**Background**

A national postal operator wants robot arms that work beside its sorting staff without a fence. They move small parcels and trays, and in its repair shop they load test fixtures for sorting-machine electronics. It will buy six-axis collaborative robot arms by tender, as a mid-priced product, and maintain them in its own workshops. The maker is an aluminium founder and machine shop that assembles its own drives. It neither cuts gears nor winds motors, and a small team builds every joint by hand.

**Goals**

- Carry 7 kg, gripper included, with its centre up to 50 mm in front of the tool face.
- Working radius 800 mm, from the shoulder axis to the last wrist axis with the arm level.
- Repeat a position within ±0.1 mm.
- Turn at 150°/s or more in the three axes nearest the base, and at 200°/s or more in the wrist.
- Travel 300° each way in every axis, except the elbow with 140° each way.
- Hold the full load when power fails. After any single fault, a joint must still be stoppable.
- Let staff guide the arm by hand, with buttons and a status light near the tool.
- Show no cables or screw heads along the arm that could catch a sleeve.
- Let the operator's workshops replace failed electronics with hand tools.

**Constraints**

- 600 arms a year.
- At most 30 kg, so that two people can lift it.
- IP54, 0 to 40 °C, ISO 10218-1.
- Existing stands: top 170 mm square, four M8 bolts on a 132 mm circle, and two 8 mm dowels 135 mm apart, midway between bolts. The supply plug may overhang one side.
- Existing cabinet: 48 V DC, 25 A, EtherCAT, with a cable that ends in a size 3A plug.
- Tools: ISO 9409-1-50-4-M6 face, and an eight-pin M8 socket giving 24 V, 2 A.

**Design reasoning**

**What the load asks of the shoulder**

I split the 800 mm radius into 377 mm of upper arm, 307 mm of forearm and 116 mm from the first wrist axis to the last. The worst load is not in that pose. With the wrist turned so that the tool points partly outward, the load's centre lies 684 + √(116² + 155²) = 878 mm from the shoulder axis, since the tool face is 105 mm from the wrist's last crossing and the load 50 mm further.

With my estimates of the link masses, the shoulder (J2) must hold 9.81 × (7 × 0.88 + 9.3 × 0.19 + 4.4 × 0.53 + 1.9 × 0.68 + 1.9 × 0.75 + 0.7 × 0.83) = 133 N m. The first wrist axis (J4) holds about 16 N m in the same way.

**Six joints from two drives**

A small team building 600 arms a year wants few kinds of joint. One kind would be simplest, but a large joint weighs about 3.1 kg more than a small one. Three large ones in the wrist would add some 65 N m at the shoulder, making 198 N m where the drive is rated at 140. So I use two sizes, large for J1 to J3 and small for J4 to J6, and each size is needed 1,800 times a year.

We don't cut gears, so the reducer is bought. A planetary one with 3 arcminutes of play would let the tool wander 0.70 mm at 800 mm. That rules it out, and I take strain-wave units with a crossed roller output bearing built in.

The large motor gives 1.5 N m. Through 120:1 and about 22% loss that is 140 N m. At 100:1 it would be 117 N m, less than the load. At 180°/s the output turns at 30 rpm and the motor at 3,600 rpm. The small drive has 0.42 N m and 100:1, rated at 31 N m and 223°/s. The large output bearing takes 258 N m of tilting. At J2's peak of 217, J1's bearing sees about 220 N m, and about 243 at the brake's 240, sideways acceleration left aside. That must be added before release.

Each joint has a spring-applied brake on the motor shaft: 2 N m × 120 = 240 N m in the large, 0.32 × 100 = 32 N m in the small. Both are near twice the static load.

The output carries its own encoder beside the motor's. Each reads 19 bits a turn, and one step is 0.01 mm at 800 mm. A monitor chip can remove the gate driver's supply and drop the brake without the controller, which gives the second way to stop.

**Wires through the middle**

With no cable allowed outside, every drive is built round an open path on its axis. A steel tube, pressed into the output flange, runs back through gear, motor and brake to the board. The plugs must pass it, and that sets its bore. The large power plug measures 11.4 mm across its corners and passes a 13.4 mm liner; the wrist's measures 7.0 mm and passes 7.4 mm. The leads lie loose between ties to take the twist of ±360°; how long they last must be tested at J6, where they are shortest.

The forearm's axis lies 129 mm beside the upper arm's, so the two fold past each other. At their thickest ends that leaves 27 mm between them: the 25 that ISO 13854 asks for a finger, and 2 for uneven castings. An elbow 8 mm shorter would leave 19, which can pinch a finger.

**Seams with nothing to catch on**

A flange with axial screws would be the ordinary joint between links, but its heads would stand outside the tube. Instead a spigot enters a neck, and radial countersunk M3 screws clamp the neck onto it: 24 in the large seams and at the elbow, 16 in the wrist. A blue silicone band hides them. One dowel in a close slot sets the angle. Others, in slots 0.12 mm wider than they are, carry the twist should the seam slip. With the first they are 11 in a large seam, 23 at the elbow and 15 in the wrist, and one place stays empty, so that a seam closes at one angle only.

Friction carries the torque, so the fit must be close: cast necks bored to H6, spigots h7. An O-ring seals behind the screws, in a bore 0.7 mm smaller in radius, so it passes the screw holes untouched. At a turning seam the band also presses a PTFE ring against the housing's faced mouth and keeps out dust and splashes.

**Castings, and what surrounds them**

Housings, arm tubes, elbow and base are A356 gravity die castings, all but the base with sand cores. Milling the hollow, branched shapes from solid would turn most of the metal into chips, and a pressure die cannot draw the crossing rooms. Casting asks for even walls: 6 mm in the upper arm, 5 in the forearm and elbow, 4.5 and 3.8 in the housings.

Mean stresses are low. A large joint's peak of 217 N m bends the upper arm with about 7 MPa and the forearm with about 21 MPa, both at the screw holes in their spigots (rings of 98 × 85 and 68 × 56 mm, with 75% and 63% left). The holes' edges see at least twice that, and the screws' pull adds to it, so fatigue there must be worked out before release.

The large housings get nine cast ribs, bored to 92 mm round a 91.8 mm motor casing. Thermal paste fills the 0.1 mm gap and leads heat to the skin.

The stand's bolts lie at 66 mm radius, while the base's neck is 59.5 mm. I let four upright scoops into the base for the bolts and washers, and the foot stays about 150 mm square.

Most inner drive parts are turned: 6061 for the motor's casing and covers and the encoder hubs, 7075 for the output flange, hardened steel where seals run. Caps are moulded ABS on foam gaskets, each held by four screws under a stick-on disc. The last cap carries five buttons and the ring of light instead, and its screws lie under the taped-on key plate. The tool flange is turned from 6061, because its ISO faces need machining all over anyway.

**Building and opening it**

Each joint is built and run in on the bench. The arm then grows from the base outward: J1, J2, upper arm, J3, elbow, forearm, the three wrist joints, tool flange. At each seam the harness is threaded, the shoulder pressed home, the screws tightened crosswise and the band stretched over. Harness ties, caps and the base plate come last.

To change a board, a mechanic peels off the disc, takes off the cap, cuts the ties and unplugs the leads. Cable guide, liner and output hub come off next, then the board. A flat on the tube returns the hub to its angle. The new board can shift by 0.1 mm at its screws, and its chip reads the magnet ring only 13.5 mm from the axis, so that is 5.9 mm at 800 mm. The joint finds its place, but its zero must be trimmed afterwards.

**Check against the brief**

Radius: met, exactly 800 mm. Payload: not shown yet. The shoulder needs 133 N m of the rated 140, only 5% to spare on estimated masses. So the links must be weighed and the sum redone, then tested at full load; over 140, J2 needs a stronger drive. Fast moves draw on the peak rating.

Speeds: met axis by axis, 180 and 223°/s against 150 and 200. Travel: missed at J2, met in the other axes with ±360° against 300, and ±160° against 140 at the elbow. J2's joint can turn ±360° too, but with the upper arm straight down the elbow would run into the stand, so from upright J2 can't reach even 180° either way. I know no cheap cure, so I ask the buyer: is that enough? Beyond 142° of bend the wrist must first turn aside or the flange meets the J2 housing: at 142°, with the wrist as drawn, the flange's edge is 67 mm from J2's axis, and the housing's radius is 62.5. The 4 mm left can crush a finger, and a gripper comes closer still, so the wrist must turn aside earlier. There are no hard stops, so the controller guards the leads.

Repeatability: to be tested; the encoder step allows it. Holding without power: met by the brakes. Stopping after a single fault, and ISO 10218-1: to be tested, including contact forces and the 27 mm gap between the folded arms. Motor and brake share one gear, so its failure must be ruled out by calculation, or the output needs a brake.

Hand guiding with buttons and light: provided at the last joint; the effort it takes must be tested. Cables and screw heads: met between base and tool flange. Changing electronics with hand tools: partly met. The boards can be swapped so, but the trim needs a zero mark or gauge, which must still be added to the model.

Mass: met, 24.5 kg by design against 30. My separate link estimates add up to nearer 26 kg, so the first arm goes on the scale.

IP54: to be tested. Temperature: to be tested; I estimate the large gear at 38 K above the room at rated torque, so 78 °C on a 40 °C day. The housing's skin takes up that heat and could burn a guiding hand. Slower moves hardly cool a motor that carries the arm's weight, so the controller stops the arm and rests it on its brakes when a winding's thermistor reaches a limit; hot days will cost pace. The limit is still to be found by test, with a probe on the skin.

Supply: met only because the controller limits it. Three large drives at rated torque and full speed would take more than 1.7 kW, and the cabinet gives 1.2 kW.

Stand, plug, tool face and socket: met, with the foot about 150 mm square on a 170 mm top. EtherCAT: wired to every drive, to be tested. Price: not costed. Volume: not shown; the hours for 3,600 joints a year must be timed.

The seams are what I would test first. I estimate that friction holds 249 N m in the large seam against the drive's peak of 217 and the brake's 240, 197 against 181 at the elbow, and 56 against 54 at the tool flange. The first and the last are very thin. The forearm's wrist end is worse: the elbow's 181 twists the whole tube, yet 16 screws on a 63 mm spigot hold at most 197 × 16/24 × 63/68 = 122, or only 56 as at the tool flange, which has the same seam. The controller must limit fast moves to suit, or that seam would slip. It can't limit the brakes in a power cut, though, and a seam that slipped past a single dowel would let the load swing. So each seam has enough dowels to carry its whole twist without friction.

The forearm's wrist end asks most of them. If the 181 grows as the brake's 240 to the drive's 217, it becomes 200 N m. Fifteen 3 mm dowels, 35 mm from the axis and 3.5 mm deep in the forearm, then take 200 / 0.035 / 15 = 381 N each, a mean of 36 MPa on the casting, and even untreated A356 yields only near 90. The elbow's dowels see 22 MPa, and those of a large seam 25 at the brake's 240. They stand between the screws, so the necks don't grow into the finger gap. A large seam that slips can still move about 0.1 mm before all its dowels bear. That is 1.5 mm at 800 mm, so the joint's zero must then be trimmed.

To the buyer: I won't release the arm for work beside your staff until the heat limit has been found and the seams, contact forces and single-fault stops have been tested.

design.py (build123d, millimetres) builds the pieces and their assembly, and ends with product, the parts list, where each made piece names the folder of its shop programs. Part 1 of 3:

FILE: design.py
"""Six-axis collaborative robot arm: 7 kg payload, 800 mm working radius, two sizes of hollow-shaft joint."""

import math
from collections import defaultdict, namedtuple
from functools import cache
from types import SimpleNamespace as Sizes

from build123d import *


SHOULDER_HEIGHT, UPPER_ARM, FOREARM, WRIST_OFFSET = 147, 377, 307, 133
LEAN, BEND = 45, 90

PITCH = {2: 0.4, 2.5: 0.45, 3: 0.5, 4: 0.7, 5: 0.8, 6: 1, 8: 1.25}
CLEAR = {2: 2.4, 2.5: 2.9, 3: 3.4, 4: 4.5, 6: 6.6, 8: 9}
CAP_HEAD = {2: 3.8, 2.5: 4.5, 3: 5.5, 4: 7, 6: 10}
PAN_HEAD = {3: (5.6, 2.4)}
DRILL_POINT = 0.3  # of the diameter
# On the radius: play of a pilot, of a ground pilot in the gear, of a seam's spigot and of its nose; interference of a bearing (k5, N7); bond line.
SLIP, FINE, SPIGOT_SLIP, NOSE_SLIP, PRESS, GLUE = 0.02, 0.005, 0.005, 0.05, 0.005, 0.03
TIGHT = {"Large": 0.03, "Small": 0.02}  # interference of a cable tube on the radius, so that it stays tight in a hot flange
LEAD_IN = 0.5

# A circle of screws: size, length, radius, count, first angle, the height at which the heads bear, and whether each has a twin mirrored about x.
# Cap screws are class 12.9. They, the seam screws, the set screws and the standoffs go in with medium thread lock
Screws = namedtuple("Screws", "d length r count start seat mirrored", defaults=[False])
Race = namedtuple("Race", "name bore outside width")

# Seams. Heights run from the middle of the band. A neck takes a spigot. One dowel clocks it, and the others carry the twist should it slip. Radial countersunk screws under the band draw the neck tight on the spigot.
# With the shoulder pressed home they are tightened crosswise to 2.2 N m. The fit is close, so that they press the neck on rather than only bend it, and friction holds the seam
BAND_WIDTH, BAND_THICK = 6.5, 2  # the bands of the fixed seams are as wide as the others, to hide the screws
BAND_GRIP = 0.25  # a band is stretched on; it is drawn only this far into its neck
BAND_SQUEEZE = 0.35  # a band is moulded so much wider than its room on each side
SHOULDER, NECK_END, SPIGOT_END, BORE_END = -BAND_WIDTH / 2, 7, -10, -11
NECK_FIT, SPIGOT_FIT = "H6", "h7"
SEAL_STEP, RAMP = 0.7, (-4, -5.2)  # the O-ring passes the screws' holes untouched, and a ramp of 30 degrees leads it into a narrower bore
MOUTH, SKIRT_GAP = 4.5, 0.3  # at a turning seam the band presses a PTFE slide ring on the housing's faced mouth, with 180 N (wrist 120 N)
SEAM_SCREW, SUNK_HEAD, COUNTERSINK = 3, Sizes(d=5.5, high=1.65, rim=0.4), (6, 0.35)  # ISO 14581; the countersink is sunk by a tool of its own size, which clears the shoulder
DOWEL_ANGLE, DOWEL_PLAY, DOWEL_SLOT = 90, (0.03, 0.12), 0.5  # beside a spigot each dowel lies in a radial slot, which is so much longer than it needs; the first slot is close, the others are wider
LARGE_SEAM = Sizes(name="Large", dowels="Large", r=59.5, bore=49, inside=42.5, length=16, count=24, dowel=4, dowel_count=11, dowel_length=10, dowel_r=53.5, o_ring=(92, 2, 2.65))
SMALL_SEAM = Sizes(name="Small", dowels="Small", r=40, bore=31.5, inside=25.5, length=12, count=16, dowel=3, dowel_count=15, dowel_length=8, dowel_r=35, o_ring=(58, 1.5, 2))
ELBOW_SEAM = Sizes(name="Elbow", dowels="Small", r=42.5, bore=34, inside=28, length=12, count=24, dowel=3, dowel_count=23, dowel_length=8, dowel_r=37.5, o_ring=(63, 1.5, 2))

# Housings and caps stand on the crossing of their two axes: z toward the cap, y along the branch.
# A row is a height, a half width and a fullness (2 is a circle, 3 a rounded square).
# A crown is the height and half width of its crest, those of its dish's floor, the dish's fullness, and how flat the crown starts.
CAP_WALL, CAP_GAP, CAP_LIP, DISC_THICK, HEAD_ROOM, BOSS_PILOT = 3, 0.7, 1.1, 1, 2.5, 1.5
# Foam gaskets: thickness as cut and as squeezed, and how far inside the skin they begin and end. A cap's is thick, as its seat varies by 0.3
CAP_GASKET, FLAT_GASKET = Sizes(thick=3, seat=2, edges=(1.25, 4)), Sizes(thick=1.5, seat=1, edges=(0.4, 3.8))
BOARD_THICK, UPPER_POST, POST_THREAD, POST_WINDOW = 1.6, 36, 7, 7.5
# Locking plugs, as width, length and height. Those of the harness pass through their cable tubes
HARNESS_PLUG, WRIST_PLUG, BUS_PLUG, PLUG_GAP, PLUG_CLAMP = (10.2, 10, 5.2), (6, 8, 3.6), (5, 8, 3.2), 1.5, 3
MOTOR_PINS = Sizes(d=1.6, pitch=4, sensor=(0.7, 7.3))  # three phases, and on each side a lead of the winding's thermistor
MOTOR_PLUG, BRAKE_PLUG, SIGNAL_PLUG = (5, 17, 8), (4, 6, 6), (4, 9, 4)
# Encoders: a ring with two tracks, of 32 and 31 pole pairs, lies on each side of the board, 0.4 from its chip, which is 0.9 high
RING_THICK, RING_GAP, HUB_LIP, HUB_SCREW = 1.5, 1.3, 0.8, (2.5, 4)
# Each hub stops on a shim, which is chosen from 0.1 to 0.9 in steps of 0.05 after gauging from the stop to the board's seat; that sets the gap within 0.1
SHIM, TUBE_FLAT = 0.5, (0.3, 4)
LINER, LINER_PLAY = 0.25, 0.05  # wall of the PTFE sleeve in a cable tube, and its play on the radius
# The grease room's O-rings: the cord, and the start, width and depth of its groove; the retainer's lies in a chamfer. The lead-in of a seal's track, and its lip's bite
GEAR_RING, BOSS_RING, NOSE_RING = Sizes(cord=1, at=2, width=1.3, deep=0.8), Sizes(cord=1.5, at=4.5, width=2, deep=1.2), Sizes(cord=1, chamfer=1.2)
SPLINE_PILOT, TRACK_LEAD, LIP_BITE, RETAINER_GAP = 4.5, (0.5, 1.8), 0.15, 0.2
NUT = Sizes(pitch=0.75, high=3, relief=1.3, notch=(3, 1), flat=0.4)  # the ring nut behind the rear bearing, and the flat that drives the rotor
# The cable guide: a fixed hood over the output hub, on the cap's posts. Each bundle is tied to its slope, so far to the side of -y
GUIDE = Sizes(gap=0.7, wall=1, boss=4, arm=(1.2, 2.5), aside=20, slot=(1.4, 2.8))
TIE = Sizes(width=1.8, thick=0.8, loop=(6.8, 4), head=(3, 2.6, 2.6))

LARGE = Sizes(
    name="Large", seam=LARGE_SEAM, out=72, branch=74, wall=4.5, rim=39.5, slant=25, blend=(66.5, 64, 85),
    barrel=[(-72, 59.3, 2), (-40, 61.3, 2), (-8, 62.5, 2), (20, 61.8, 2.02), (45, 59.3, 2.16), (62, 56.2, 2.36), (75, 53, 2.6)],
    cap_top=[], crown=(80, 43, 76, 37.6, 3, 35), cap_line=None, boss=10, cap_screw=12,
    # The drive, in heights from the middle of its band
    # Gear unit, motor and brake are sized after catalogue ones, with flanges and holes as ordered for this housing
    plate=(4, 11, 12), hub=41, pilot=12, tube_boss=25, washer=(0.4, 0.8, 1.6),
    ring=(42.5, 28), gear_r=46, gear_flange=(55, 25), ledge=36, spline=(32, 43, 53), spline_pilot=33.5, cup_boss=20,
    tube=(7, 8.5, 8.5, 8.95), tube_end=138.5, tube_seal=Race("seal", 18, 24, 3), guide=Sizes(deck=14, rim=23, slope=30, tie=19.5),
    shaft_bore=10, cam_pilot=14, shaft_flange=(22, 56.5), front_at=63, rotor_seat=13, rear_at=92, nut=14.3, tail=12, shaft_end=121.5, flat=0.7,
    front=Race("6806", 30, 42, 7), rear=Race("6805", 25, 37, 7), steady=Race("6703", 17, 23, 4), seal=Race("seal", 33, 40, 4), retainer=31, boss_ring=21,
    stator=(25, 40, 76, 92), winding=4, casing_end=98, cover_hub=22, lead_r=35.5, lead_d=1.8, notch=8,
    brake=(32, 117), magnet=(9.8, 17.2), sensor_r=13.48, board=Sizes(r=51, hole=9, flat=42, at=130, plugs=34, motor=47.6, brake=(-44, 0)), brake_lead=180,
    post=Sizes(d=3, r=36, flats=5.5, stud=5), standoff=Sizes(d=3, flats=5.5, stud=10), power_plug=("Harness plug", HARNESS_PLUG),
    flange_screws=Screws(6, 16, 26, 8, 0, 4), mount_screws=Screws(4, 16, 51, 16, 11.25, 17), spline_screws=Screws(4, 12, 38.5, 12, 15, 48.5),
    casing_screws=Screws(3, 55, 43, 2, 30, 102, True), shaft_screws=Screws(3, 12, 18.5, 4, 45, 44), retainer_screws=Screws(3, 10, 27, 3, 90, 57),
    cover_screws=Screws(3, 10, 43, 2, 90, 102), brake_screws=Screws(3, 16, 28, 3, 90, 114), board_screws=Screws(3, 6, 43, 2, 60, 131.6, True),
    wire=2.2, ratio=120, rated=140, peak=217, speed=180,
    gear="strain wave reducer unit, size 25, 120:1, with sealed crossed roller output bearing on a pitch circle of 85, 258 N m tilting", gear_grams=(620, 600, 250, 90, 180),
    motor="frameless servo motor 80 x 16, 48 V, 1.5 N m, 12 A, with winding thermistor", motor_grams=(480, 185),
    brake_name="spring-applied brake 64 x 15, 2 N m, 24 V 7 W", brake_grams=(260, 35))
SMALL = Sizes(
    name="Small", seam=SMALL_SEAM, out=62, branch=54, wall=3.8, rim=32, slant=30, blend=(56, 51, 85),
    barrel=[(-62, 39.8, 2), (-35, 41.2, 2), (-8, 42, 2), (15, 41.9, 2), (38, 41.5, 2), (60, 41, 2)],
    cap_top=[(68.5, 40.5, 2)], crown=(73.5, 32, 70.5, 27, 2, 10), cap_line=(31, 0.4), boss=10, cap_screw=12,
    # The drive
    plate=(5, 10, 11), hub=21.5, pilot=9, tube_boss=20, washer=(0.3, 0.7, 1.2),
    ring=(22.5, 23), gear_r=30, gear_flange=(36.5, 21), ledge=29, spline=(21.6, 35, 43), spline_pilot=23, cup_boss=12,
    tube=(4, 5, 5.5, 5.95), tube_end=123.5, tube_seal=Race("seal", 12, 16, 3), guide=Sizes(deck=11.8, rim=17.8, slope=45, tie=14.8),
    shaft_bore=6.5, cam_pilot=10, shaft_flange=(16, 46), front_at=52, rotor_seat=9, rear_at=80, nut=9.9, tail=8, shaft_end=106.5, flat=0.5,
    front=Race("6804", 20, 32, 7), rear=Race("6803", 17, 26, 5), steady=Race("6700", 10, 15, 4), seal=Race("seal", 23, 30, 4), retainer=21.3, boss_ring=15,
    stator=(15, 25, 65, 80), winding=3, casing_end=85, cover_hub=15, lead_r=21.8, lead_d=1.2, notch=6,
    brake=(19.5, 102), magnet=(7.6, 15), sensor_r=11.24, board=Sizes(r=35.5, hole=6, flat=30, at=115, plugs=24, motor=26, brake=(-19, -25)), brake_lead=255,
    post=Sizes(d=3, r=23, flats=5.5, stud=4), standoff=Sizes(d=2.5, flats=4.5, stud=8), power_plug=("Wrist plug", WRIST_PLUG),
    flange_screws=Screws(4, 12, 17, 6, 0, 5), mount_screws=Screws(3, 12, 33, 12, 15, 15), spline_screws=Screws(3, 10, 26.2, 12, 15, 39.5),
    casing_screws=Screws(2.5, 50, 27.5, 2, 60, 88, True), shaft_screws=Screws(2.5, 10, 13.5, 3, 90, 36), retainer_screws=Screws(2.5, 10, 19, 3, 90, 46.5),
    cover_screws=Screws(2.5, 8, 27.5, 2, 90, 88), brake_screws=Screws(2, 16, 16.5, 3, 90, 100), board_screws=Screws(2.5, 6, 27.5, 2, 30, 116.6, True),
    wire=1.6, ratio=100, rated=31, peak=54, speed=223,
    gear="strain wave reducer unit, size 17, 100:1, with sealed crossed roller output bearing", gear_grams=(260, 115, 80, 30, 60),
    motor="frameless servo motor 50 x 15, 48 V, 0.42 N m, 4 A, with winding thermistor", motor_grams=(160, 60),
    brake_name="spring-applied brake 39 x 14, 0.32 N m, 24 V 5 W", brake_grams=(90, 12))
POST_COUNT, POST_START, BUS_D, SENSOR_LEAD = 4, 45, 2.4, 0.6
# Ribs in a large housing, between the mount screws and away from the branch, are bored with the gear's pilot. With thermal paste in a gap of 0.1 they take the motor's
# heat to the skin at 0.1 K/W, past the gear, which then runs 38 K over the room at rated torque
RIBS = Sizes(count=9, width=5, end=80, root=56.5, fillet=2)
CASING_GAP = 0.1  # the gear's pilots centre the motor, so the housing stays clear of it
# Under the bridge of a large drive: a block of flat bar that leads its 4 W into the motor's cover, with a tunnel for the motor's leads
SINK = Sizes(at=38.6, thick=12, width=35, tunnel=(8, 11), recess=(21, 0.75), pad=(20, 1), screws=LARGE.board_screws._replace(length=40, count=1, start=19))

# Arm tubes: radius against the distance from the lower joint's axis.
ELBOW_BRANCH = 70
UPPER_TUBE = Sizes(lower=LARGE_SEAM, upper=LARGE_SEAM, start=LARGE.branch, end=UPPER_ARM - LARGE.branch, wall=6,
                   waist=[(113, 55), (138, 51), (163, 47.7), (188.5, 46.5), (214, 47.7), (239, 51), (264, 55)])
FORE_TUBE = Sizes(lower=ELBOW_SEAM, upper=SMALL_SEAM, start=ELBOW_BRANCH, end=FOREARM - SMALL.branch, wall=5,
                  waist=[(105, 39), (133, 35.6), (163, 33.4), (194, 35), (222, 37.8)])
TUBE_COLLAR, TUBE_TAPER = 13, 28  # the thick end runs out into the wall

# Elbow: z toward its cover, y along the forearm.
ELBOW_OFFSET = WRIST_OFFSET - SMALL.branch - SMALL.out  # of the forearm from J1; it leaves 27 between the folded arms, for a finger
ELBOW_START = ELBOW_OFFSET - LARGE.branch
ELBOW = Sizes(rows=[(ELBOW_START - SHOULDER, 59.5, 2), (-20, 59.8, 2.08), (10, 58.8, 2.28), (35, 57.2, 2.55), (59, 55, 2.8)], blend=(44.5, 54.5, 62),
              wall=5, face=56, web=6, opening=26, spot=1, screw=6, crown=(65.5, 42, 59.5, 37.6, 3, 25))

# Base: four M8 bolts with ISO 7089 washers on a circle of 132 and two dowels 8 H7 hold it on its stand.
BASE_SEAM = SHOULDER_HEIGHT - LARGE.out
BASE = Sizes(foot=[(-2, 74.8, 3.1), (9, 74.4, 3.1)], flare=[(9, 74.4, 3.1), (20, 68.5, 2.7), (35, 63.3, 2.35), (52, 60.5, 2.1), (BASE_SEAM + SHOULDER, 59.5, 2)],
             bolt_r=66, bolt_seat=7.5, spot=16.5, dowel=8, dowel_r=67.5, dowel_fit="H7", scoop=Sizes(floor=8.5, nose=58.9, r=8.3, flank=35, draft=0.9),
             room=(51.5, 47, 46.3), recess=(60.5, 5), rebate=54, plate=3, plate_screws=Screws(3, 8, 56.5, 6, 0, 2),
             pad=75, arch=[(-75, 20, 46), (-68, 21.5, 47), (-60, 25.5, 50.5), (-50, 33, 57)])
CONNECTOR = Sizes(height=23, opening=22, screws=30, gasket=1, flange=(28, 40, 2.5), body=(25, 23), nose=(22.5, 35), insert=20)  # 3A bulkhead housing
# The bus's transformer board stands on two clinch standoffs in the base plate
BASE_BOARD = Sizes(r=29, post=(4.2, 8), screws=Screws(3, 6, 24, 2, 0, 0), inner=(5, 2), outer=(7, -19), tie=16)

# Tool flange: ISO 9409-1-50-4-M6.
TOOL = Sizes(face=-43, register=(63, 6), recess=(31.5, 6), screws=Screws(6, 8, 25, 4, 45, -43), dowel=(6, 7), floor=-29, room=21.5,
             board_r=30.3, board_screws=Screws(2.5, 6, 24.5, 3, 30, -14.4), plugs=14, socket_at=-23, socket_face=38.6, socket_flat=12, socket_thread=(8, 1, 7),
             register_fit="h8", recess_fit="H7", dowel_fit="H7")
# Bays widen the room under the tool board. The lobes between them take its screws, far enough from the neck's wall for a tap's chuck
BAYS = Sizes(r=18.5, width=12, arc=80, angles=[TOOL.board_screws.start + 360 * (k + 0.5) / TOOL.board_screws.count for k in range(TOOL.board_screws.count)])

# Button cap on J6: a centre button in a ring of light, and four keys.
KEYS = Sizes(top=(85, 40.5, 2), floor=79, board_r=36, pad_r=35, web=1.5, crown=89, button=(19, 14.5, 92.5), key_r=29.5, key_width=5, key_arc=20,
             key_top=88.8, switch=2, lamp_r=17, screw=25, window=(7, 11), plug_at=-22,
             moat=(2, 0.8), rib=(2, 1.2), notch=(2.6, 2.5), pry=(8, 2, 1))  # width and thickness of a key's free web; the rib and notch that clock the plate; the gap to lift it


# ---------------------------------------------------------------- shapes that several pieces share

def bevelled(profile):
    """The corners of a turned profile of (radius, height) points; a third number chamfers that corner."""
    points = []
    for before, corner, after in zip(profile[-1:] + profile, profile, profile[1:] + profile[:1]):
        for other in (before, after) if len(corner) > 2 else ():
            share = corner[2] / math.dist(corner[:2], other[:2])
            points.append(tuple(c + (o - c) * share for c, o in zip(corner[:2], other)))
        if len(corner) == 2:
            points.append(corner)
    return points


def section(profile):
    return Face(Wire.make_polygon([(r, 0, z) for r, z in bevelled(profile)]))


def turned(profile):
    with BuildPart() as part:
        revolve(section(profile), Axis.Z)
    return part.part


def ring(inner, outer, low, high):
    return [(inner, low), (outer, low), (outer, high), (inner, high)]


def drilled(d, depth):
    """A hole from z = 0 downward, with the drill's point."""
    return turned([(0, 0), (d / 2, 0), (d / 2, -depth), (0, -depth - DRILL_POINT * d)])


def pilot_depth(d, depth):
    return depth + 2 * PITCH[d]


def tapped(d, depth):
    """A blind thread from z = 0 downward."""
    core, deep = (d - PITCH[d]) / 2, pilot_depth(d, depth)
    return turned([(0, 0), (d / 2, 0), (d / 2, -depth), (core, -depth), (core, -deep), (0, -deep - 2 * DRILL_POINT * core)])


def thread_depth(screws, face):
    """How deep a thread goes below the face that these screws enter."""
    return screws.length - abs(screws.seat - face) + 2 * PITCH[screws.d]


def circle_of(screws, z=None, up=False):
    """The places of a circle of screws; up turns their tips toward +z."""
    angles = [side * (screws.start + 360 * k / screws.count) for k in range(screws.count) for side in (1, -1)[:1 + screws.mirrored]]
    return [Rot(0, 0, angle) * Pos(screws.r, 0, screws.seat if z is None else z) * Rot(180 * up, 0, 0) for angle in angles]


def posts_of(j, z):
    return circle_of(Screws(j.post.d, 0, j.post.r, POST_COUNT, POST_START, z))


def cut_at(tool, places):
    with Locations(*places):
        add(tool, mode=Mode.SUBTRACT, clean=False)


def bore(d, low, high):
    return turned(ring(0, d / 2, low, high))


TURNS = [math.radians(angle) for angle in range(-90, 270, 15)]


def reach(half, fullness, turn):
    """The radius of a rounded square in one direction."""
    return half / (abs(math.cos(turn)) ** fullness + abs(math.sin(turn)) ** fullness) ** (1 / fullness)


def loop(points):
    return Wire([Edge.make_spline(points, periodic=True, parameters=list(range(len(points) + 1)))])


def outline(z, half, fullness):
    return loop([Vector(math.cos(t), math.sin(t), 0) * reach(half, fullness, t) + Vector(0, 0, z) for t in TURNS])


def skinned(*runs):
    """A solid whose skin is lofted through each run of closed curves in turn, with a crease where two runs meet."""
    faces = [face for run in runs for face in Shell.make_loft(run, ruled=len(run) == 2).faces()]
    return Solid(Shell([Face(runs[0][0]), *faces, Face(runs[-1][-1])])).fix()


def lofted(*runs):
    return skinned(*[[outline(*row) for row in rows] for rows in runs])


def inset(rows, wall):
    return [(z, half - wall, fullness) for z, half, fullness in rows]


def row_at(rows, z):
    """Half width and fullness between the rows."""
    first = min(max(sum(row[0] < z for row in rows) - 2, 0), len(rows) - 4)
    near = rows[first:first + 4]
    weights = [math.prod((z - b[0]) / (a[0] - b[0]) for b in near if b is not a) for a in near]
    return [sum(w * row[i] for w, row in zip(weights, near)) for i in (1, 2)]


def saddle(rows, r, y, below, above, spread):
    """The blend from a branch of radius r at y into a barrel, which it meets below and above the branch and spread degrees to each side."""
    def on_barrel(z, aside, sink):
        turn = math.pi / 2 - aside
        return Vector(math.cos(turn), math.sin(turn), 0) * (reach(*row_at(rows, z), turn) - sink) + Vector(0, 0, z)

    curves = []
    for t in TURNS:
        full = 1 + (0.14 if math.sin(t) < 0 else 0.06) * math.sin(2 * t) ** 2
        z, aside = (above if math.sin(t) > 0 else below) * math.sin(t) * full, math.radians(spread) * math.cos(t) * full
        start, end = Vector(r * math.cos(t), y, r * math.sin(t)), on_barrel(z, aside, 0.6)
        handle = (end - start).length * 0.3
        leaving = Vector(0.05 * math.cos(t), -1, 0.05 * math.sin(t))
        landing = (end - on_barrel(z * 0.99, aside * 0.99, 0.56)).normalized()
        curves.append((start, start + leaving * handle, end - landing * handle, end))
    rings = [loop([a * (1 - u) ** 3 + b * 3 * u * (1 - u) ** 2 + c * 3 * u * u * (1 - u) + d * u ** 3 for a, b, c, d in curves]) for u in (k / 6 for k in range(7))]
    return skinned(rings, [rings[-1], loop([Vector(end.X * 0.6, -5, end.Z * 0.6) for *_, end in curves])])


def crowned(rows, crown, wall=0):
    """A body through rows, closed by a round crest with a dish inside it; with wall, the room under it."""
    crest, crest_half, floor, floor_half, dish_fullness, start = crown
    rows = inset(rows[:-1], wall) + [(rows[-1][0] - 0.4 * wall, rows[-1][1] - wall, rows[-1][2])]
    (edge, edge_half, fullness), first = rows[-1], math.radians(start)
    rise, dish = [], []
    for u in (k / 4 for k in range(5)):
        a, b = first + u * (math.pi / 2 - first), u * math.radians(70)
        rise.append((edge + (crest - wall - edge) * (math.sin(a) - math.sin(first)) / (1 - math.sin(first)),
                     crest_half + (edge_half - crest_half) * math.cos(a) / math.cos(first), fullness + u * (dish_fullness - fullness)))
        dish.append((crest - wall - (crest - floor) * (1 - math.cos(b)) / (1 - math.cos(math.radians(70))),
                     crest_half - (crest_half - floor_half - 0.8 * wall) * math.sin(b) / math.sin(math.radians(70)), dish_fullness))
    return lofted(rows, rise, dish)


def frame(origin, z, y):
    return Plane(origin, x_dir=Vector(y).cross(Vector(z)), z_dir=z).location


# ---------------------------------------------------------------- seams

def branch_seam(distance):
    return frame((0, distance, 0), (0, 1, 0), (0, 0, -1))


def seam_screws(seam, r=None):
    """Radial places, z outward, between which the dowels stand."""
    return [Rot(0, 0, DOWEL_ANGLE + 360 * (k + 0.5) / seam.count) * Pos(r or seam.r - BAND_THICK, 0, 0) * Rot(0, 90, 0) for k in range(seam.count)]


def dowel_angles(seam):
    """One place is left empty, so that a seam closes at one angle only."""
    return [DOWEL_ANGLE + 360 * k / (seam.dowel_count + 1) for k in range(seam.dowel_count)]


def dowel_places(seam):
    return [Rot(0, 0, angle) * Pos(seam.dowel_r, 0, NECK_END) for angle in dowel_angles(seam)]


def dowel_slots(seam, r, length):
    """Drawn in a sketch on the shoulder, with their middles at r."""
    for k, angle in enumerate(dowel_angles(seam)):
        with PolarLocations(r, 1, angle):
            SlotCenterToCenter(length, seam.dowel + DOWEL_PLAY[min(k, 1)])


def dowel_depth(seam):
    return seam.dowel_length / 2 + 0.5


def cut_neck_holes(seam):
    (d, deep), hole, through = COUNTERSINK, CLEAR[SEAM_SCREW] / 2, seam.bore - seam.r + BAND_THICK - 1
    cut_at(turned([(0, 1), (d / 2, 1), (d / 2, -deep), (hole, hole - d / 2 - deep), (hole, through), (0, through)]), seam_screws(seam))
    cut_at(drilled(seam.dowel - 2 * PRESS, dowel_depth(seam) + 0.5), dowel_places(seam))


def neck(seam):
    """The ring that carries the band, with the seats of the screws and the dowels' holes."""
    r = seam.r - BAND_THICK
    with BuildPart() as part:
        revolve(section([(seam.bore, SHOULDER), (r, SHOULDER), (r, NECK_END, LEAD_IN), (seam.bore, NECK_END, LEAD_IN)]), Axis.Z)
        cut_neck_holes(seam)
    return part.part


def seal_bore_profile(seam):
    """Below the screws: the ramp, and the bore in which the O-ring seals."""
    return [(seam.bore, RAMP[0]), (seam.bore - SEAL_STEP, RAMP[1])]


def neck_bore(seam):
    return turned([(0, SHOULDER), (seam.bore, SHOULDER), *seal_bore_profile(seam), (seam.bore - SEAL_STEP, BORE_END), (0, BORE_END)])


def o_ring_groove(seam):
    """Floor radius, start and end of the groove in a spigot; the cord is squeezed by a fifth."""
    _, cord, width = seam.o_ring
    return seam.bore - SEAL_STEP - 0.8 * cord, SPIGOT_END + 1.4, SPIGOT_END + 1.4 + width


def spigot_nose(seam):
    """The radius of the spigot's end, which carries the O-ring, and the height at which it steps out."""
    return seam.bore - SEAL_STEP - NOSE_SLIP, RAMP[0] - 0.3


def spigot_profile(seam):
    """From a spigot's end to its shoulder."""
    r, (nose, step), (floor, start, end) = seam.bore - SPIGOT_SLIP, spigot_nose(seam), o_ring_groove(seam)
    return [(nose - LEAD_IN, SPIGOT_END), (nose, SPIGOT_END + LEAD_IN), (nose, start), (floor, start), (floor, end), (nose, end), (nose, step), (r, step + r - nose), (r, NECK_END)]


def cut_spigot_threads(seam, at):
    cut_at(bore(SEAM_SCREW, seam.inside - seam.bore - 1, 0), [at * place for place in seam_screws(seam, seam.bore)])


def band_profile(seam):
    inner, half = seam.r - BAND_THICK - BAND_GRIP, BAND_WIDTH / 2 + BAND_SQUEEZE
    return [(inner, -half, 0.3), (seam.r, -half, BAND_SQUEEZE), (seam.r, half, BAND_SQUEEZE), (inner, half)]


def make_band(seam):
    return turned(band_profile(seam))


def slide_ring_profile(j):
    return ring(j.seam.r - BAND_THICK + 0.1, j.seam.r - 0.1, -SHOULDER, MOUTH)


def make_slide_ring(j):
    return turned(slide_ring_profile(j))


# ---------------------------------------------------------------- castings

def rim_plane(j, lift=0):
    slant = math.radians(j.slant)
    return Plane((0, 0, j.rim), x_dir=(1, 0, 0), z_dir=(0, -math.sin(slant), math.cos(slant))).offset(lift)


@cache
def housing_skin(name):
    j = LARGE if name == "Large" else SMALL
    return lofted(j.barrel).fuse(saddle(j.barrel, j.seam.r, j.branch + SHOULDER, *j.blend))


def branch_room(seam, branch, wall):
    """The cored room inside a branch, along y"""
    wide, narrow, end = seam.r - wall - 1, seam.bore - SEAL_STEP - 1.5, branch + BORE_END
    return Rot(-90, 0, 0) * turned([(0, 0), (wide, 0), (wide, end - 4 - (wide - narrow)), (narrow, end - 4), (narrow, branch + NECK_END + 4), (0, branch + NECK_END + 4)])


def ribs(j):
    """As cast, with stock for boring"""
    depth = j.seam.r / 4
    with BuildPart() as cast:
        with BuildSketch(Plane.XY.offset(j.ledge - j.out)) as sketch:
            Circle(j.gear_r + depth)
            Circle(RIBS.root, mode=Mode.SUBTRACT)
            split(bisect_by=Plane.XZ, keep=Keep.TOP)
            with PolarLocations(j.gear_r - 1, RIBS.count, 180, 180, endpoint=True):
                Rectangle(depth, RIBS.width, align=(Align.MIN, Align.CENTER))
            fillet(sketch.vertices().filter_by(lambda corner: abs(math.hypot(corner.X, corner.Y) - RIBS.root) < 0.01), RIBS.fillet)
        extrude(amount=RIBS.end - j.ledge)
    return cast.part


def housing_rooms(j):
    """The barrel above the ledge and the branch, as cored."""
    ledge = Plane.XY.offset(j.ledge - j.out)
    rows = inset(j.barrel, j.wall)
    rooms = [lofted(rows + [(rows[-1][0] + 8, *rows[-1][1:])]).split(ledge), branch_room(j.seam, j.branch, j.wall).split(ledge.offset(1))]
    return [room - ribs(j) for room in rooms] if j is LARGE else rooms


def pilot_end(j):
    return (RIBS.end if j is LARGE else j.ledge) + 1


def mouth_profile(j):
    """What is bored from the output side: skirt, room for the gear's flange, and the pilot in the ledge"""
    skirt, (flange_r, flange_end) = j.seam.r - BAND_THICK + SKIRT_GAP, j.gear_flange
    return [(0, -1), (j.seam.r + 3, -1), (j.seam.r + 3, MOUTH), (skirt, MOUTH), (skirt, j.plate[2]), (flange_r + 0.3, j.plate[2]), (flange_r + 0.3, flange_end),
            (j.gear_r, flange_end, LEAD_IN), (j.gear_r, pilot_end(j)), (0, pilot_end(j))]


def make_housing(j):
    drive, seam = Pos(0, 0, -j.out), branch_seam(j.branch)
    with BuildPart() as housing:
        add(housing_skin(j.name))
        for room in housing_rooms(j):
            add(room, mode=Mode.SUBTRACT)
        split(bisect_by=rim_plane(j), keep=Keep.BOTTOM)
        add(drive * turned(mouth_profile(j)), mode=Mode.SUBTRACT)
        cut_at(bore(j.mount_screws.d, 0, j.ledge - j.gear_flange[1] + 1.5), [drive * at for at in circle_of(j.mount_screws, j.gear_flange[1])])
        add(seam * neck_bore(j.seam), mode=Mode.SUBTRACT)
        add(seam * neck(j.seam))
    return housing.part


def tube_length(tube):
    return tube.end - tube.start


def tube_ends(tube):
    return [(tube.lower, Pos()), (tube.upper, Pos(0, 0, tube_length(tube)) * Rot(0, 180, 0))]


def tube_curves(tube):
    """The outer curve and the cored inner curve of an arm tube, as (radius, height)."""
    length = tube_length(tube)
    waist = [(r, at - tube.start) for at, r in tube.waist]
    outer = [(tube.lower.r, -SHOULDER), *waist, (tube.upper.r, length + SHOULDER)]
    ends = [(seam.r - tube.wall - 3, z) for seam, z in ((tube.lower, TUBE_TAPER), (tube.upper, length - TUBE_TAPER))]
    return outer, [ends[0], *[(r - tube.wall, z) for r, z in waist[1:-1]], ends[1]]


def make_arm_tube(tube):
    length, (outer, inner) = tube_length(tube), tube_curves(tube)

    def end(seam):
        skirt = seam.r - BAND_THICK + 0.2
        return [(seam.r, -SHOULDER), (skirt, -SHOULDER), (skirt, NECK_END), *spigot_profile(seam)[::-1], (seam.inside, SPIGOT_END), (seam.inside, TUBE_COLLAR)]

    with BuildPart() as arm:
        with BuildSketch(Plane.XZ):
            with BuildLine():
                Spline(*outer)
                Polyline(*[(r, length - z) for r, z in end(tube.upper)], inner[-1])
                Spline(*inner)
                Polyline(*end(tube.lower), inner[0])
            make_face()
        revolve(axis=Axis.Z)
        for seam, at in tube_ends(tube):
            cut_spigot_threads(seam, at)
            with BuildSketch(Plane(at * Pos(0, 0, NECK_END))):
                dowel_slots(seam, seam.dowel_r, DOWEL_SLOT)
            extrude(amount=dowel_depth(seam), mode=Mode.SUBTRACT)
    return arm.part


def make_upper_arm():
    return make_arm_tube(UPPER_TUBE)


def make_forearm():
    return make_arm_tube(FORE_TUBE)


ELBOW_NECK = Pos(0, 0, ELBOW_START) * Rot(0, 180, 0)


@cache
def elbow_skin():
    return lofted(ELBOW.rows).fuse(saddle(ELBOW.rows, ELBOW_SEAM.r, ELBOW_BRANCH + SHOULDER, *ELBOW.blend))


def elbow_rooms():
    """The cored room, its mouths toward the neck and the cover, and the branch"""
    rows, start = inset(ELBOW.rows, ELBOW.wall), ELBOW.rows[0][0]
    throat = LARGE_SEAM.bore - SEAL_STEP - 1.5
    body = [(z, *row_at(rows, z)) for z in (start + 18, -10, 10, 30, ELBOW.face - ELBOW.web)]
    return [lofted([(start + 10, throat + 0.5, 2), body[0]], body), bore(2 * throat, start - 14, start + 11), bore(2 * ELBOW.opening, 0, ELBOW.face + 4),
            branch_room(ELBOW_SEAM, ELBOW_BRANCH, ELBOW.wall)]


def make_elbow():
    branch = branch_seam(ELBOW_BRANCH)
    with BuildPart() as elbow:
        add(elbow_skin())
        for room in elbow_rooms():
            add(room, mode=Mode.SUBTRACT)
        split(bisect_by=Plane.XY.offset(ELBOW.face), keep=Keep.BOTTOM)
        add([ELBOW_NECK * neck_bore(LARGE_SEAM), branch * neck_bore(ELBOW_SEAM)], mode=Mode.SUBTRACT)
        cut_at(bore(LARGE.boss + 0.2, -ELBOW.spot, 0), posts_of(LARGE, ELBOW.face))
        cut_at(bore(LARGE.post.d, -ELBOW.web - 1, 0), posts_of(LARGE, ELBOW.face))
        add([ELBOW_NECK * neck(LARGE_SEAM), branch * neck(ELBOW_SEAM)])
    return elbow.part


CONNECTOR_PAD = frame((0, -BASE.pad, CONNECTOR.height), (0, -1, 0), (0, 0, 1))
CONNECTOR_SCREWS = [Pos(0, side * CONNECTOR.screws / 2) for side in (-1, 1)]
CONNECTOR_THREAD = 7
BASE_BOLTS = Screws(8, 0, BASE.bolt_r, 4, 45, BASE.bolt_seat)
BASE_DOWELS = Screws(BASE.dowel, 0, BASE.dowel_r, 2, 0, 0)
SCOOPS = circle_of(BASE_BOLTS._replace(r=0), 0)


def arch(y, half, top):
    """A section of the connector's boss."""
    low, corner = BASE.foot[0][0] - 1, 0.8 * half
    with BuildSketch(Plane.XZ.offset(-y)) as sketch:
        Polygon((-half - 1.5, low), (half + 1.5, low), (half, top), (-half, top), align=None)
        fillet(sketch.vertices().group_by(Axis.Y)[-1], corner)
    return sketch.sketch.face()


def scoop():
    """The upright hollow over one bolt."""
    s, far, top = BASE.scoop, 30, BASE_SEAM + NECK_END + 3
    flank = math.radians(s.flank)
    x, y = s.nose + s.r * (1 - math.sin(flank)), s.r * math.cos(flank)
    with BuildPart() as hollow:
        for z, shift in ((s.floor, 0), (top, -(top - s.floor) * math.tan(math.radians(s.draft)))):
            with BuildSketch(Plane((shift, 0, z))):
                with BuildLine():
                    ThreePointArc((x, y), (s.nose, 0), (x, -y))
                    Polyline((x, -y), (x + far, -y - far * math.tan(flank)), (x + far, y + far * math.tan(flank)), (x, y))
                make_face()
        loft()
    return hollow.part


@cache
def base_skin():
    with BuildPart() as skin:
        add(lofted(BASE.foot, BASE.flare))
        loft([arch(*row) for row in BASE.arch])
        cut_at(scoop(), SCOOPS)
    return skin.part


def base_room():
    """Drawn from below"""
    heights = (-4, BASE_SEAM + BORE_END - 2, BASE_SEAM + NECK_END + 4)
    return turned([(0, heights[0]), *zip(BASE.room, heights), (0, heights[-1])])


def make_base():
    seam, (recess_r, recess) = Pos(0, 0, BASE_SEAM), BASE.recess
    with BuildPart() as base:
        add(base_skin())
        split(bisect_by=Plane.XY, keep=Keep.TOP)
        add(base_room(), mode=Mode.SUBTRACT)
        add([bore(2 * recess_r, 0, recess), bore(2 * BASE.rebate, 0, recess + FLAT_GASKET.seat)], mode=Mode.SUBTRACT)
        add(seam * neck_bore(LARGE_SEAM), mode=Mode.SUBTRACT)
        cut_at(bore(CLEAR[BASE_BOLTS.d], -BASE.bolt_seat, 1), circle_of(BASE_BOLTS))
        cut_at(bore(BASE.spot, 0, BASE_SEAM), circle_of(BASE_BOLTS))
        cut_at(drilled(BASE.dowel, BASE.dowel), circle_of(BASE_DOWELS, up=True))
        cut_at(tapped(BASE.plate_screws.d, thread_depth(BASE.plate_screws, recess)), circle_of(BASE.plate_screws, recess, up=True))
        cut_at(bore(CONNECTOR.opening, -BASE.pad / 2, 0), [CONNECTOR_PAD])
        cut_at(tapped(3, CONNECTOR_THREAD), [CONNECTOR_PAD * at for at in CONNECTOR_SCREWS])
        add(seam * neck(LARGE_SEAM))
    return base.part


BASE_PLATE_R = BASE.recess[0] - 0.3


def make_base_plate():
    """Shuts the base from below. It is as thick as its screws, so that they stretch enough to stay tight"""
    with BuildPart() as plate:
        with BuildSketch():
            Circle(BASE_PLATE_R)
            with Locations(*circle_of(BASE.plate_screws, 0)):
                Circle(CLEAR[BASE.plate_screws.d] / 2, mode=Mode.SUBTRACT)
            with Locations(*circle_of(BASE_BOARD.screws)):
                Circle(BASE_BOARD.post[0] / 2, mode=Mode.SUBTRACT)
        extrude(amount=BASE.plate)
    return plate.part


# ---------------------------------------------------------------- mouldings and gaskets

def post_top(j):
    """Where the cap's bosses bear on the cable guide, in the housing's heights. The standoffs under that stand on the motor's cover and pass through the board without touching it."""
    return j.cover_screws.seat + UPPER_POST + GUIDE.boss - j.out


def post_socket(j):
    """The radius of a socket that fits over a standoff."""
    return j.post.flats * 0.58 + 0.3


def cap_skin(j, wall=0):
    """A wrist's cap has a fine line round its dish."""
    skin = crowned(j.barrel + j.cap_top, j.crown, wall)
    if wall or not j.cap_line:
        return skin
    (r, depth), crest = j.cap_line, j.crown[0]
    return skin.cut(turned([(r - 0.1, crest - depth), (r + 0.1, crest - depth), (r + 0.1 + depth, crest + depth), (r - 0.1 - depth, crest + depth)]))


def cap_rebate(j):
    """The gasket's room, behind a lip that hides it"""
    return lofted(inset(j.barrel, CAP_LIP)).split(rim_plane(j, CAP_GASKET.seat), Keep.BOTTOM)


def boss(j, foot, top, pilot=BOSS_PILOT):
    """A screw boss."""
    hole, socket, r = CLEAR[j.post.d] / 2, post_socket(j), j.boss / 2
    start = [(hole, foot), (socket, foot), (socket + 0.2, foot - pilot)] if pilot else [(hole, foot)]
    return turned([*start, (r - 0.1, foot - pilot), (r + 0.02 * (top - foot), top), (hole - 0.02 * (top - foot), top)])


def head_pocket(j, floor):
    r = PAN_HEAD[j.post.d][0] / 2 + 0.3
    return turned([(0, floor - HEAD_ROOM), (r, floor - HEAD_ROOM), (r + 0.1, floor + 0.1), (0, floor + 0.1)])


def boss_core(j, floor):
    """Takes the wall away where a boss's hole passes through it."""
    return bore(j.boss / 2, floor - CAP_WALL - 1, floor - 1)


def make_cap(j):
    """The screws lie under the disc in the dish."""
    floor = j.crown[2]
    with BuildPart() as cap:
        add(cap_skin(j))
        split(bisect_by=rim_plane(j, CAP_GAP), keep=Keep.TOP)
        add(cap_skin(j, CAP_WALL), mode=Mode.SUBTRACT)
        add(cap_rebate(j), mode=Mode.SUBTRACT)
        cut_at(boss_core(j, floor), posts_of(j, 0))
        with Locations(*posts_of(j, 0)):
            add(boss(j, post_top(j), floor - 1))
        cut_at(head_pocket(j, floor), posts_of(j, 0))
    return cap.part


def hub_top(j):
    return j.tube_end + SHIM + HUB_LIP


def guide_levels(j):
    """The heights of the hood's rim, and of the underside and the top of its deck."""
    under = hub_top(j) + GUIDE.gap
    return round(under - (j.guide.rim - j.guide.deck) * math.tan(math.radians(j.guide.slope)), 1), under, under + GUIDE.wall


def guide_room(j):
    """The hollow under the hood, in which the output hub turns."""
    foot, under, _ = guide_levels(j)
    inward = GUIDE.wall * math.tan(math.radians(j.guide.slope / 2))
    return turned([(0, foot), (j.guide.rim - inward, foot), (j.guide.deck - inward, under, 1), (0, under)])


def guide_socket(j):
    foot, socket, post = guide_levels(j)[0], post_socket(j), j.cover_screws.seat + UPPER_POST
    return turned([(0, foot), (socket + 0.1, foot), (socket, post), (0, post)])


def tie_seat(j, hand):
    """A place on the hood's slope: y leads up it, and z away from it."""
    rise = (j.guide.deck - j.guide.tie) * math.tan(math.radians(j.guide.slope))
    return Rot(0, 0, hand * GUIDE.aside) * Pos(0, -j.guide.tie, guide_levels(j)[2] + rise) * Rot(j.guide.slope, 0, 0)


def make_cable_guide(j):
    """The leads lie on it, clear of all that turns, and enter the liner through its rounded eye."""
    (foot, under, top), eye, post = guide_levels(j), j.tube[0] - LINER_PLAY - LINER, j.cover_screws.seat + UPPER_POST
    (thick, high), hole, socket = GUIDE.arm, CLEAR[j.post.d] / 2, post_socket(j)
    with BuildPart() as guide:
        revolve(section([(eye, foot), (j.guide.rim, foot), (j.guide.rim - 0.05, foot + GUIDE.wall), (j.guide.deck, top, 1.2), (eye, top, 0.7)]), Axis.Z)
        with BuildSketch(Plane.XY.offset(foot)), PolarLocations(j.guide.deck, POST_COUNT, POST_START):
            Rectangle(j.post.r - j.guide.deck, thick, align=(Align.MIN, Align.CENTER))
        extrude(amount=high)
        with Locations(*posts_of(j, 0)):
            add(turned([(0, foot), (socket + 1.2, foot), (socket + 1.1, post + 1), (socket - 0.1, post + 1), (socket - 0.2, post + GUIDE.boss), (0, post + GUIDE.boss)]))
        add(guide_room(j), mode=Mode.SUBTRACT)
        cut_at(guide_socket(j), posts_of(j, 0))
        cut_at(turned([(0, post), (hole - 0.1, post), (hole, post + GUIDE.boss), (0, post + GUIDE.boss)]), posts_of(j, 0))
        with BuildSketch(Plane.XY.offset(foot)):
            for hand in (-1, 1):
                with Locations(Rot(0, 0, hand * GUIDE.aside) * Pos(0, GUIDE.wall / 2 - j.guide.tie)), GridLocations(TIE.loop[0] + GUIDE.slot[0], 0, 2, 1):
                    Rectangle(*GUIDE.slot)
        extrude(amount=top - foot, mode=Mode.SUBTRACT)
    return guide.part


COVER_RIM, COVER_WALL = ELBOW.face + FLAT_GASKET.seat, 2.3


def elbow_cover_skin(wall=0):
    edge = (COVER_RIM + 1.5, *ELBOW.rows[-1][1:])
    return crowned([(COVER_RIM - 4, edge[1] + 0.4, edge[2]), edge], ELBOW.crown, wall)


def elbow_cover_boss():
    return boss(LARGE, ELBOW.face - ELBOW.spot, ELBOW.crown[2] - 1, 0)


def make_elbow_cover():
    floor = ELBOW.crown[2]
    with BuildPart() as cover:
        add(elbow_cover_skin())
        split(bisect_by=Plane.XY.offset(COVER_RIM), keep=Keep.TOP)
        add(elbow_cover_skin(COVER_WALL), mode=Mode.SUBTRACT)
        with Locations(*posts_of(LARGE, 0)):
            add(elbow_cover_boss())
        cut_at(head_pocket(LARGE, floor), posts_of(LARGE, 0))
    return cover.part


def disc_outline(j):
    return outline(0, j.crown[3] - 0.3, j.crown[4])


def make_cap_disc(j):
    with BuildPart() as disc:
        extrude(Face(disc_outline(j)), DISC_THICK, dir=(0, 0, 1))
    return disc.part


def cap_gasket_outlines(j):
    """In the plane of the housing's rim; they follow the cap's wall just under the gasket's seat."""
    slant, lift = math.radians(j.slant), CAP_GASKET.seat - 0.5

    def edge(inward):
        points = []
        for t in TURNS:
            z = j.rim
            for _ in range(4):
                r = reach(*row_at(j.barrel, z), t) - inward
                z = j.rim + lift / math.cos(slant) + r * math.sin(t) * math.tan(slant)
            points.append(Vector(r * math.cos(t), r * math.sin(t) / math.cos(slant) + lift * math.tan(slant), 0))
        return loop(points)
    return [edge(inward) for inward in CAP_GASKET.edges]


def elbow_gasket_outlines():
    return [outline(0, ELBOW.rows[-1][1] - inward, ELBOW.rows[-1][2]) for inward in FLAT_GASKET.edges]


def base_gasket_outlines():
    return [Wire.make_circle(r) for r in (BASE.rebate - 0.2, BASE.room[0] - 0.3)]


def make_gasket(outlines, kind):
    """Self-adhesive closed-cell foam, drawn as cut"""
    with BuildPart() as gasket:
        extrude(Face(outlines[0], outlines[1:]), kind.thick, dir=(0, 0, 1))
    return gasket.part


KEY_PLACES = [Rot(0, 0, POST_START + 90 * k) for k in range(4)]
LAMP_PLACES = [Pos(0, side * KEYS.lamp_r) for side in (-1, 1)]
KEY_TOP, KEY_WELL = KEYS.top[0], KEYS.top[1] - CAP_WALL


def button_cap_skin():
    return lofted(SMALL.barrel + [KEYS.top])


def button_cap_room():
    ceiling = KEYS.floor - 2
    return lofted(inset(SMALL.barrel, CAP_WALL) + [(ceiling, KEY_WELL + 0.1, 2)])


def key_rib(width, depth):
    """The shape of the rib in the well's wall at -y, and of its notch in the key plate's lip."""
    with BuildPart() as rib:
        with BuildSketch(Plane.XY.offset(KEY_TOP)), Locations((0, -KEY_WELL)):
            Rectangle(width, 2 * depth)
        extrude(amount=KEYS.floor - KEY_TOP, taper=-1)
    return rib.part


def button_cap_well():
    """The well for the button board, with the window for its plug, and the notch at which a blade lifts the key plate"""
    width, depth, height = KEYS.pry
    with BuildPart() as well:
        revolve(section([(0, KEYS.floor), (KEY_WELL - 0.2, KEYS.floor), (KEY_WELL, KEY_TOP), (0, KEY_TOP)]), Axis.Z)
        add(key_rib(*KEYS.rib), mode=Mode.SUBTRACT)
        with Locations((KEYS.plug_at, 0, KEYS.floor - 2)):
            Box(*KEYS.window, 2, align=(Align.CENTER, Align.CENTER, Align.MIN))
        with BuildSketch(Plane.XY.offset(KEY_TOP)), Locations((0, KEYS.top[1])):
            Rectangle(width, 2 * depth)
        extrude(amount=-height, taper=3)
    return well.part


def make_button_cap():
    with BuildPart() as cap:
        add(button_cap_skin())
        split(bisect_by=rim_plane(SMALL, CAP_GAP), keep=Keep.TOP)
        add([button_cap_room(), button_cap_well()], mode=Mode.SUBTRACT)
        add(cap_rebate(SMALL), mode=Mode.SUBTRACT)
        cut_at(bore(SMALL.boss / 2, KEYS.floor - 3, KEYS.floor), posts_of(SMALL, 0))
        with Locations(*posts_of(SMALL, 0)):
            add(button_boss())
    return cap.part


def button_boss():
    hole, socket, foot = CLEAR[SMALL.post.d] / 2, post_socket(SMALL), post_top(SMALL)
    return turned([(hole + 0.2, foot), (socket, foot), (socket + 0.2, foot - BOSS_PILOT), (socket + 1.3, foot - BOSS_PILOT), (socket + 1.6, KEYS.floor), (hole, KEYS.floor)])


def key_outline(play):
    with BuildSketch() as key:
        SlotArc(Edge.make_circle(KEYS.key_r, start_angle=-KEYS.key_arc / 2, end_angle=KEYS.key_arc / 2), KEYS.key_width + 2 * play)
    return key.sketch.face()


def key_plate_openings():
    with BuildPart() as openings:
        revolve(section([(0, KEY_TOP), (KEYS.button[0] + 0.3, KEY_TOP), (KEYS.button[0] + 0.4, KEYS.crown + 1), (0, KEYS.crown + 1)]), Axis.Z)
        for place in KEY_PLACES:
            extrude(Pos(0, 0, KEY_TOP) * place * key_outline(0.3), KEYS.crown + 1 - KEY_TOP, dir=(0, 0, 1), taper=-1.5)
    return openings.part


def make_key_plate():
    r, lip = KEYS.top[1], KEY_WELL - 0.15
    with BuildPart() as plate:
        with BuildSketch(Plane.XZ):
            with BuildLine():
                ThreePointArc((r - 0.1, KEY_TOP + 1), (KEYS.key_r, KEYS.crown - 1.2), (KEYS.button[0], KEYS.crown))
                Polyline((r - 0.1, KEY_TOP + 1), (r, KEY_TOP), (lip, KEY_TOP), (lip - 0.2, KEY_TOP - 2.5), (lip - 1.6, KEY_TOP - 2.5), (lip - 1.8, KEY_TOP),
                         (KEYS.button[0], KEY_TOP), (KEYS.button[0], KEYS.crown))
            make_face()
        revolve(axis=Axis.Z)
        add([key_plate_openings(), key_rib(*KEYS.notch)], mode=Mode.SUBTRACT)
    return plate.part


def make_button_pad():
    """Bonded under the key plate, it stands on the button board; a plunger stands over each switch, and a window over each lamp.
    Each key hangs in a thin web, which lies clear of the plate and gives to some 3 N."""
    (_, button, top), (moat, web) = KEYS.button, KEYS.moat
    board, under = KEYS.floor + BOARD_THICK, KEY_TOP - KEYS.web
    plunger = board + KEYS.switch + 0.2
    with BuildPart() as pad:
        revolve(section([(0, plunger), (2, plunger), (2.5, top - 3), (button - 2, top - 3), (button - 1.7, under), (KEYS.pad_r - 1.6, under), (KEYS.pad_r - 1.5, board),
                         (KEYS.pad_r, board), (KEYS.pad_r, KEY_TOP), (button, KEY_TOP), (button - 0.2, top - 1), (button - 4, top - 0.3), (0, top)]), Axis.Z)
        cut_at(bore(3, under, KEY_TOP), LAMP_PLACES)
        for place in KEY_PLACES:
            extrude(Pos(0, 0, under + web) * place * key_outline(moat), KEYS.web - web, dir=(0, 0, 1), mode=Mode.SUBTRACT)
            extrude(Pos(0, 0, under + web) * place * key_outline(0), KEYS.key_top - under - web, dir=(0, 0, 1))
            add(place * Pos(KEYS.key_r, 0) * bore(3, plunger, under))
    return pad.part

def light_ring_profile():
    collar, button, top = KEYS.button
    inner, outer = button + 0.3, collar + 0.1
    return [(inner, KEY_TOP), (outer, KEY_TOP), (outer, KEYS.crown + 0.5), (inner + 1.2, top - 1.5), (inner, top - 1.5)]


def make_light_ring():
    return turned(light_ring_profile())


# ---------------------------------------------------------------- turned pieces of a drive

def boss_groove(j):
    """Floor radius, start and end of the groove in which an O-ring seals the output flange in the gear's inner ring."""
    start = j.plate[2] + BOSS_RING.at
    return j.pilot - BOSS_RING.deep, start, start + BOSS_RING.width


def output_flange_profile(j):
    seam, (floor, collar, hub), (groove, start, end) = j.seam, j.plate, boss_groove(j)
    rim, seat, boss = seam.r - BAND_THICK - 0.2, j.tube[2], j.pilot - 0.15
    return [(seam.inside, SPIGOT_END, LEAD_IN), *spigot_profile(seam), (rim, NECK_END, 0.3), (rim, collar, 0.3), (j.hub, collar), (j.hub, hub), (j.pilot - SLIP, hub),
            (j.pilot - SLIP, hub + 3), (boss, hub + 4), (boss, start), (groove, start), (groove, end), (boss, end), (boss, j.tube_boss, LEAD_IN),
            (seat, j.tube_boss, 0.2), (seat, floor, 0.3), (seam.inside, floor)]


def make_output_flange(j):
    """The spigot centres it; the dowels clock it, and hold it should the seam slip, between the flanks of their slots."""
    seam = j.seam
    with BuildPart() as flange:
        revolve(section(output_flange_profile(j)), Axis.Z)
        cut_at(bore(CLEAR[j.flange_screws.d], 0, j.plate[2] - j.plate[0]), circle_of(j.flange_screws))
        with BuildSketch(Plane.XY.offset(NECK_END)):
            dowel_slots(seam, seam.r, 2 * (seam.r - seam.dowel_r + DOWEL_SLOT))
        extrude(amount=j.plate[1] - NECK_END, mode=Mode.SUBTRACT)
        cut_spigot_threads(seam, Pos())
    return flange.part


def tube_step(j):
    return j.shaft_end - 0.5


def cable_tube_profile(j):
    """Pressed into the output flange as far as its shoulder; it carries the output's angle back to the board. A cone leads it through its seal, and its far end slides in a bearing."""
    inside, journal, seat, outside = j.tube
    start, step, journal, seat = j.plate[0], tube_step(j), journal - SLIP / 2, seat + TIGHT[j.name]
    return [(inside, start, 0.4), (seat, start, LEAD_IN), (seat, j.tube_boss), (outside, j.tube_boss), (outside, step - 3), (journal, step),
            (journal, j.tube_end, 0.3), (inside, j.tube_end, 0.2)]


def make_cable_tube(j):
    """The track of the seal is hardened."""
    deep, length = TUBE_FLAT
    with BuildPart() as tube:
        revolve(section(cable_tube_profile(j)), Axis.Z)
        with Locations((deep - j.tube[1], 0, j.tube_end)):
            Box(deep, 2 * j.tube[1], length, align=(Align.MAX, Align.CENTER, Align.MAX), mode=Mode.SUBTRACT)
    return tube.part


def bearing_seats(j):
    return j.front.bore / 2 + PRESS, j.rear.bore / 2 + PRESS


def shaft_nose(j):
    return j.spline[2] - 4


def nut_seat(j):
    """Where the ring nut begins and ends."""
    start = j.rear_at + j.rear.width
    return start, start + NUT.high


def thread_relief(j):
    """Floor radius, start and end."""
    end = nut_seat(j)[0] + 0.5
    return j.rear.bore / 2 - 0.6, end - NUT.relief, end


def rotor_span(j):
    """The rotor's seat is a little shorter than the rotor, so that the nut clamps it between the bearings' inner rings."""
    return j.front_at + j.front.width - 0.2, j.rear_at - 0.5


def motor_shaft_profile(j):
    """The seal's track is the shoulder of the front bearing. The nose holds the seal that runs on the cable tube."""
    gear, (flange_r, flange), track, tail, nose = j.spline[2], j.shaft_flange, j.seal.bore / 2, j.tail - SLIP / 2, shaft_nose(j)
    (front, rear), (step, end), (relief, start, stop), rotor = bearing_seats(j), rotor_span(j), thread_relief(j), j.rotor_seat - SLIP / 2
    thread, top, seal, floor = j.rear.bore / 2, nut_seat(j)[1], j.tube_seal.outside / 2, nose + j.tube_seal.width + 0.2
    return [(seal, nose, 0.3), (j.cam_pilot - FINE, nose, LEAD_IN), (j.cam_pilot - FINE, gear), (flange_r, gear), (flange_r, flange, 0.3), (track, flange),
            (track, j.front_at - TRACK_LEAD[1]), (track - TRACK_LEAD[0], j.front_at), (front, j.front_at), (front, step, 0.3), (rotor, step), (rotor, end - LEAD_IN),
            (rear, end), (rear, start), (relief, start), (relief, stop), (thread, stop), (thread, top - LEAD_IN), (tail, top), (tail, j.shaft_end, 0.3),
            (j.shaft_bore, j.shaft_end), (j.shaft_bore, floor), (seal, floor)]


def shaft_flats(j):
    """The distance from the axis and the lower end of the flat for the brake disc and the encoder hub, and of that for the rotor."""
    return [(j.tail - j.flat, nut_seat(j)[1]), (j.rotor_seat - NUT.flat, rotor_span(j)[0])]


def make_motor_shaft(j):
    """The track of the seal is hardened."""
    with BuildPart() as shaft:
        revolve(section(motor_shaft_profile(j)), Axis.Z)
        cut_at(bore(j.shaft_screws.d, j.spline[2], j.shaft_flange[1]), circle_of(j.shaft_screws, 0))
        with Locations(*[(x, 0, z) for x, z in shaft_flats(j)]):
            Box(j.tail, 2 * j.tail, j.shaft_end, align=(Align.MIN, Align.CENTER, Align.MIN), mode=Mode.SUBTRACT)
    return shaft.part


def ring_nut_profile(j):
    start, end = nut_seat(j)
    return [(j.rear.bore / 2, start), (j.nut, start), (j.nut, end, 0.2), (j.rear.bore / 2, end)]


def make_ring_nut(j):
    """A hollow key in its two notches tightens it to 5 N m (large) or 3 N m (small), with medium thread lock."""
    width, deep = NUT.notch
    with BuildPart() as nut:
        revolve(section(ring_nut_profile(j)), Axis.Z)
        with Locations((0, 0, nut_seat(j)[1])):
            Box(2 * j.nut + 1, width, deep, align=(Align.CENTER, Align.CENTER, Align.MAX), mode=Mode.SUBTRACT)
    return nut.part


def front_seat(j):
    """The radius to which casing and retainer cover the front bearing's outer ring, and the height of the casing's face."""
    return (j.front.bore + j.front.outside) / 4 + 1, j.front_at - 1 - NOSE_RING.chamfer


def bearing_retainer_profile(j):
    """Its flange stands off the casing, so its screws, at 0.4 N m, nip the front bearing with 2 kN against the cam's thrust of 280 N. The shaft seal is pressed in up to a lip."""
    (nose, face), under, pilot = front_seat(j), j.retainer_screws.seat, j.front.outside / 2 - SLIP
    seat, lip, flange, relief = j.seal.outside / 2, j.seal.bore / 2 + 1.2, face - RETAINER_GAP, j.front_at - 0.5
    return [(seat, under, 0.3), (j.retainer, under, 0.3), (j.retainer, flange), (pilot, flange), (pilot, j.front_at, 0.2), (nose, j.front_at), (nose, relief), (lip, relief),
            (lip, under + j.seal.width), (seat, under + j.seal.width)]


def make_bearing_retainer(j):
    with BuildPart() as retainer:
        revolve(section(bearing_retainer_profile(j)), Axis.Z)
        cut_at(bore(CLEAR[j.retainer_screws.d], 0, 10), circle_of(j.retainer_screws))
    return retainer.part


def gear_groove(j, side):
    """Floor radius, start and end of the groove round a pilot of the circular spline: in the casing (1), or in the gear's outer ring (-1)."""
    face = j.spline[2 if side > 0 else 1]
    return j.spline_pilot + GEAR_RING.deep, *sorted(face + side * z for z in (GEAR_RING.at, GEAR_RING.at + GEAR_RING.width))


def gear_groove_profile(j, side):
    floor, start, end = gear_groove(j, side)
    return [(j.spline_pilot, end), (floor, end), (floor, start), (j.spline_pilot, start)]


def motor_casing_profile(j):
    """The pilot for the circular spline and the bearing's seat are bored in one chucking."""
    start, (lip, wall), outside = j.spline[2], front_seat(j), j.gear_r - CASING_GAP
    seat, bearing, shoulder = j.stator[1], j.front.outside / 2 - PRESS, j.front_at + j.front.width
    return [(j.spline_pilot, start, LEAD_IN), (outside, start, LEAD_IN), (outside, j.casing_end, 0.3), (seat, j.casing_end, 0.3), (seat, j.stator[2]), (seat - 1, j.stator[2]),
            (seat - 1, shoulder + 1), (lip, shoulder + 1), (lip, shoulder), (bearing, shoulder), (bearing, wall, NOSE_RING.chamfer), (j.spline_pilot, wall), *gear_groove_profile(j, 1)]


def rim_screws(j):
    """What passes through the end cover into threads in the casing's rim: its own screws, the studs of the board's standoffs, and the heat sink's screws."""
    studs = j.board_screws._replace(length=j.standoff.stud, seat=j.cover_screws.seat)
    return [j.cover_screws, studs] + [SINK.screws] * (j is LARGE)


def make_motor_casing(j):
    with BuildPart() as casing:
        revolve(section(motor_casing_profile(j)), Axis.Z)
        cut_at(bore(CLEAR[j.casing_screws.d], j.spline[2], j.casing_end), circle_of(j.casing_screws, 0))
        cut_at(tapped(j.retainer_screws.d, thread_depth(j.retainer_screws, front_seat(j)[1])), circle_of(j.retainer_screws, front_seat(j)[1], up=True))
        for screws in rim_screws(j):
            cut_at(tapped(screws.d, thread_depth(screws, j.casing_end)), circle_of(screws, j.casing_end))
    return casing.part


def rear_seat(j):
    """The radius of the lip behind the wave washer, and its height."""
    return (j.rear.bore + j.rear.outside) / 4, j.rear_at + j.rear.width + j.washer[1]


def cover_rim(j):
    """It stands a screw and a half beyond its screws. That is wider than the gear's pilot, so the motor goes in from the cap's side."""
    return j.cover_screws.r + 1.5 * j.cover_screws.d
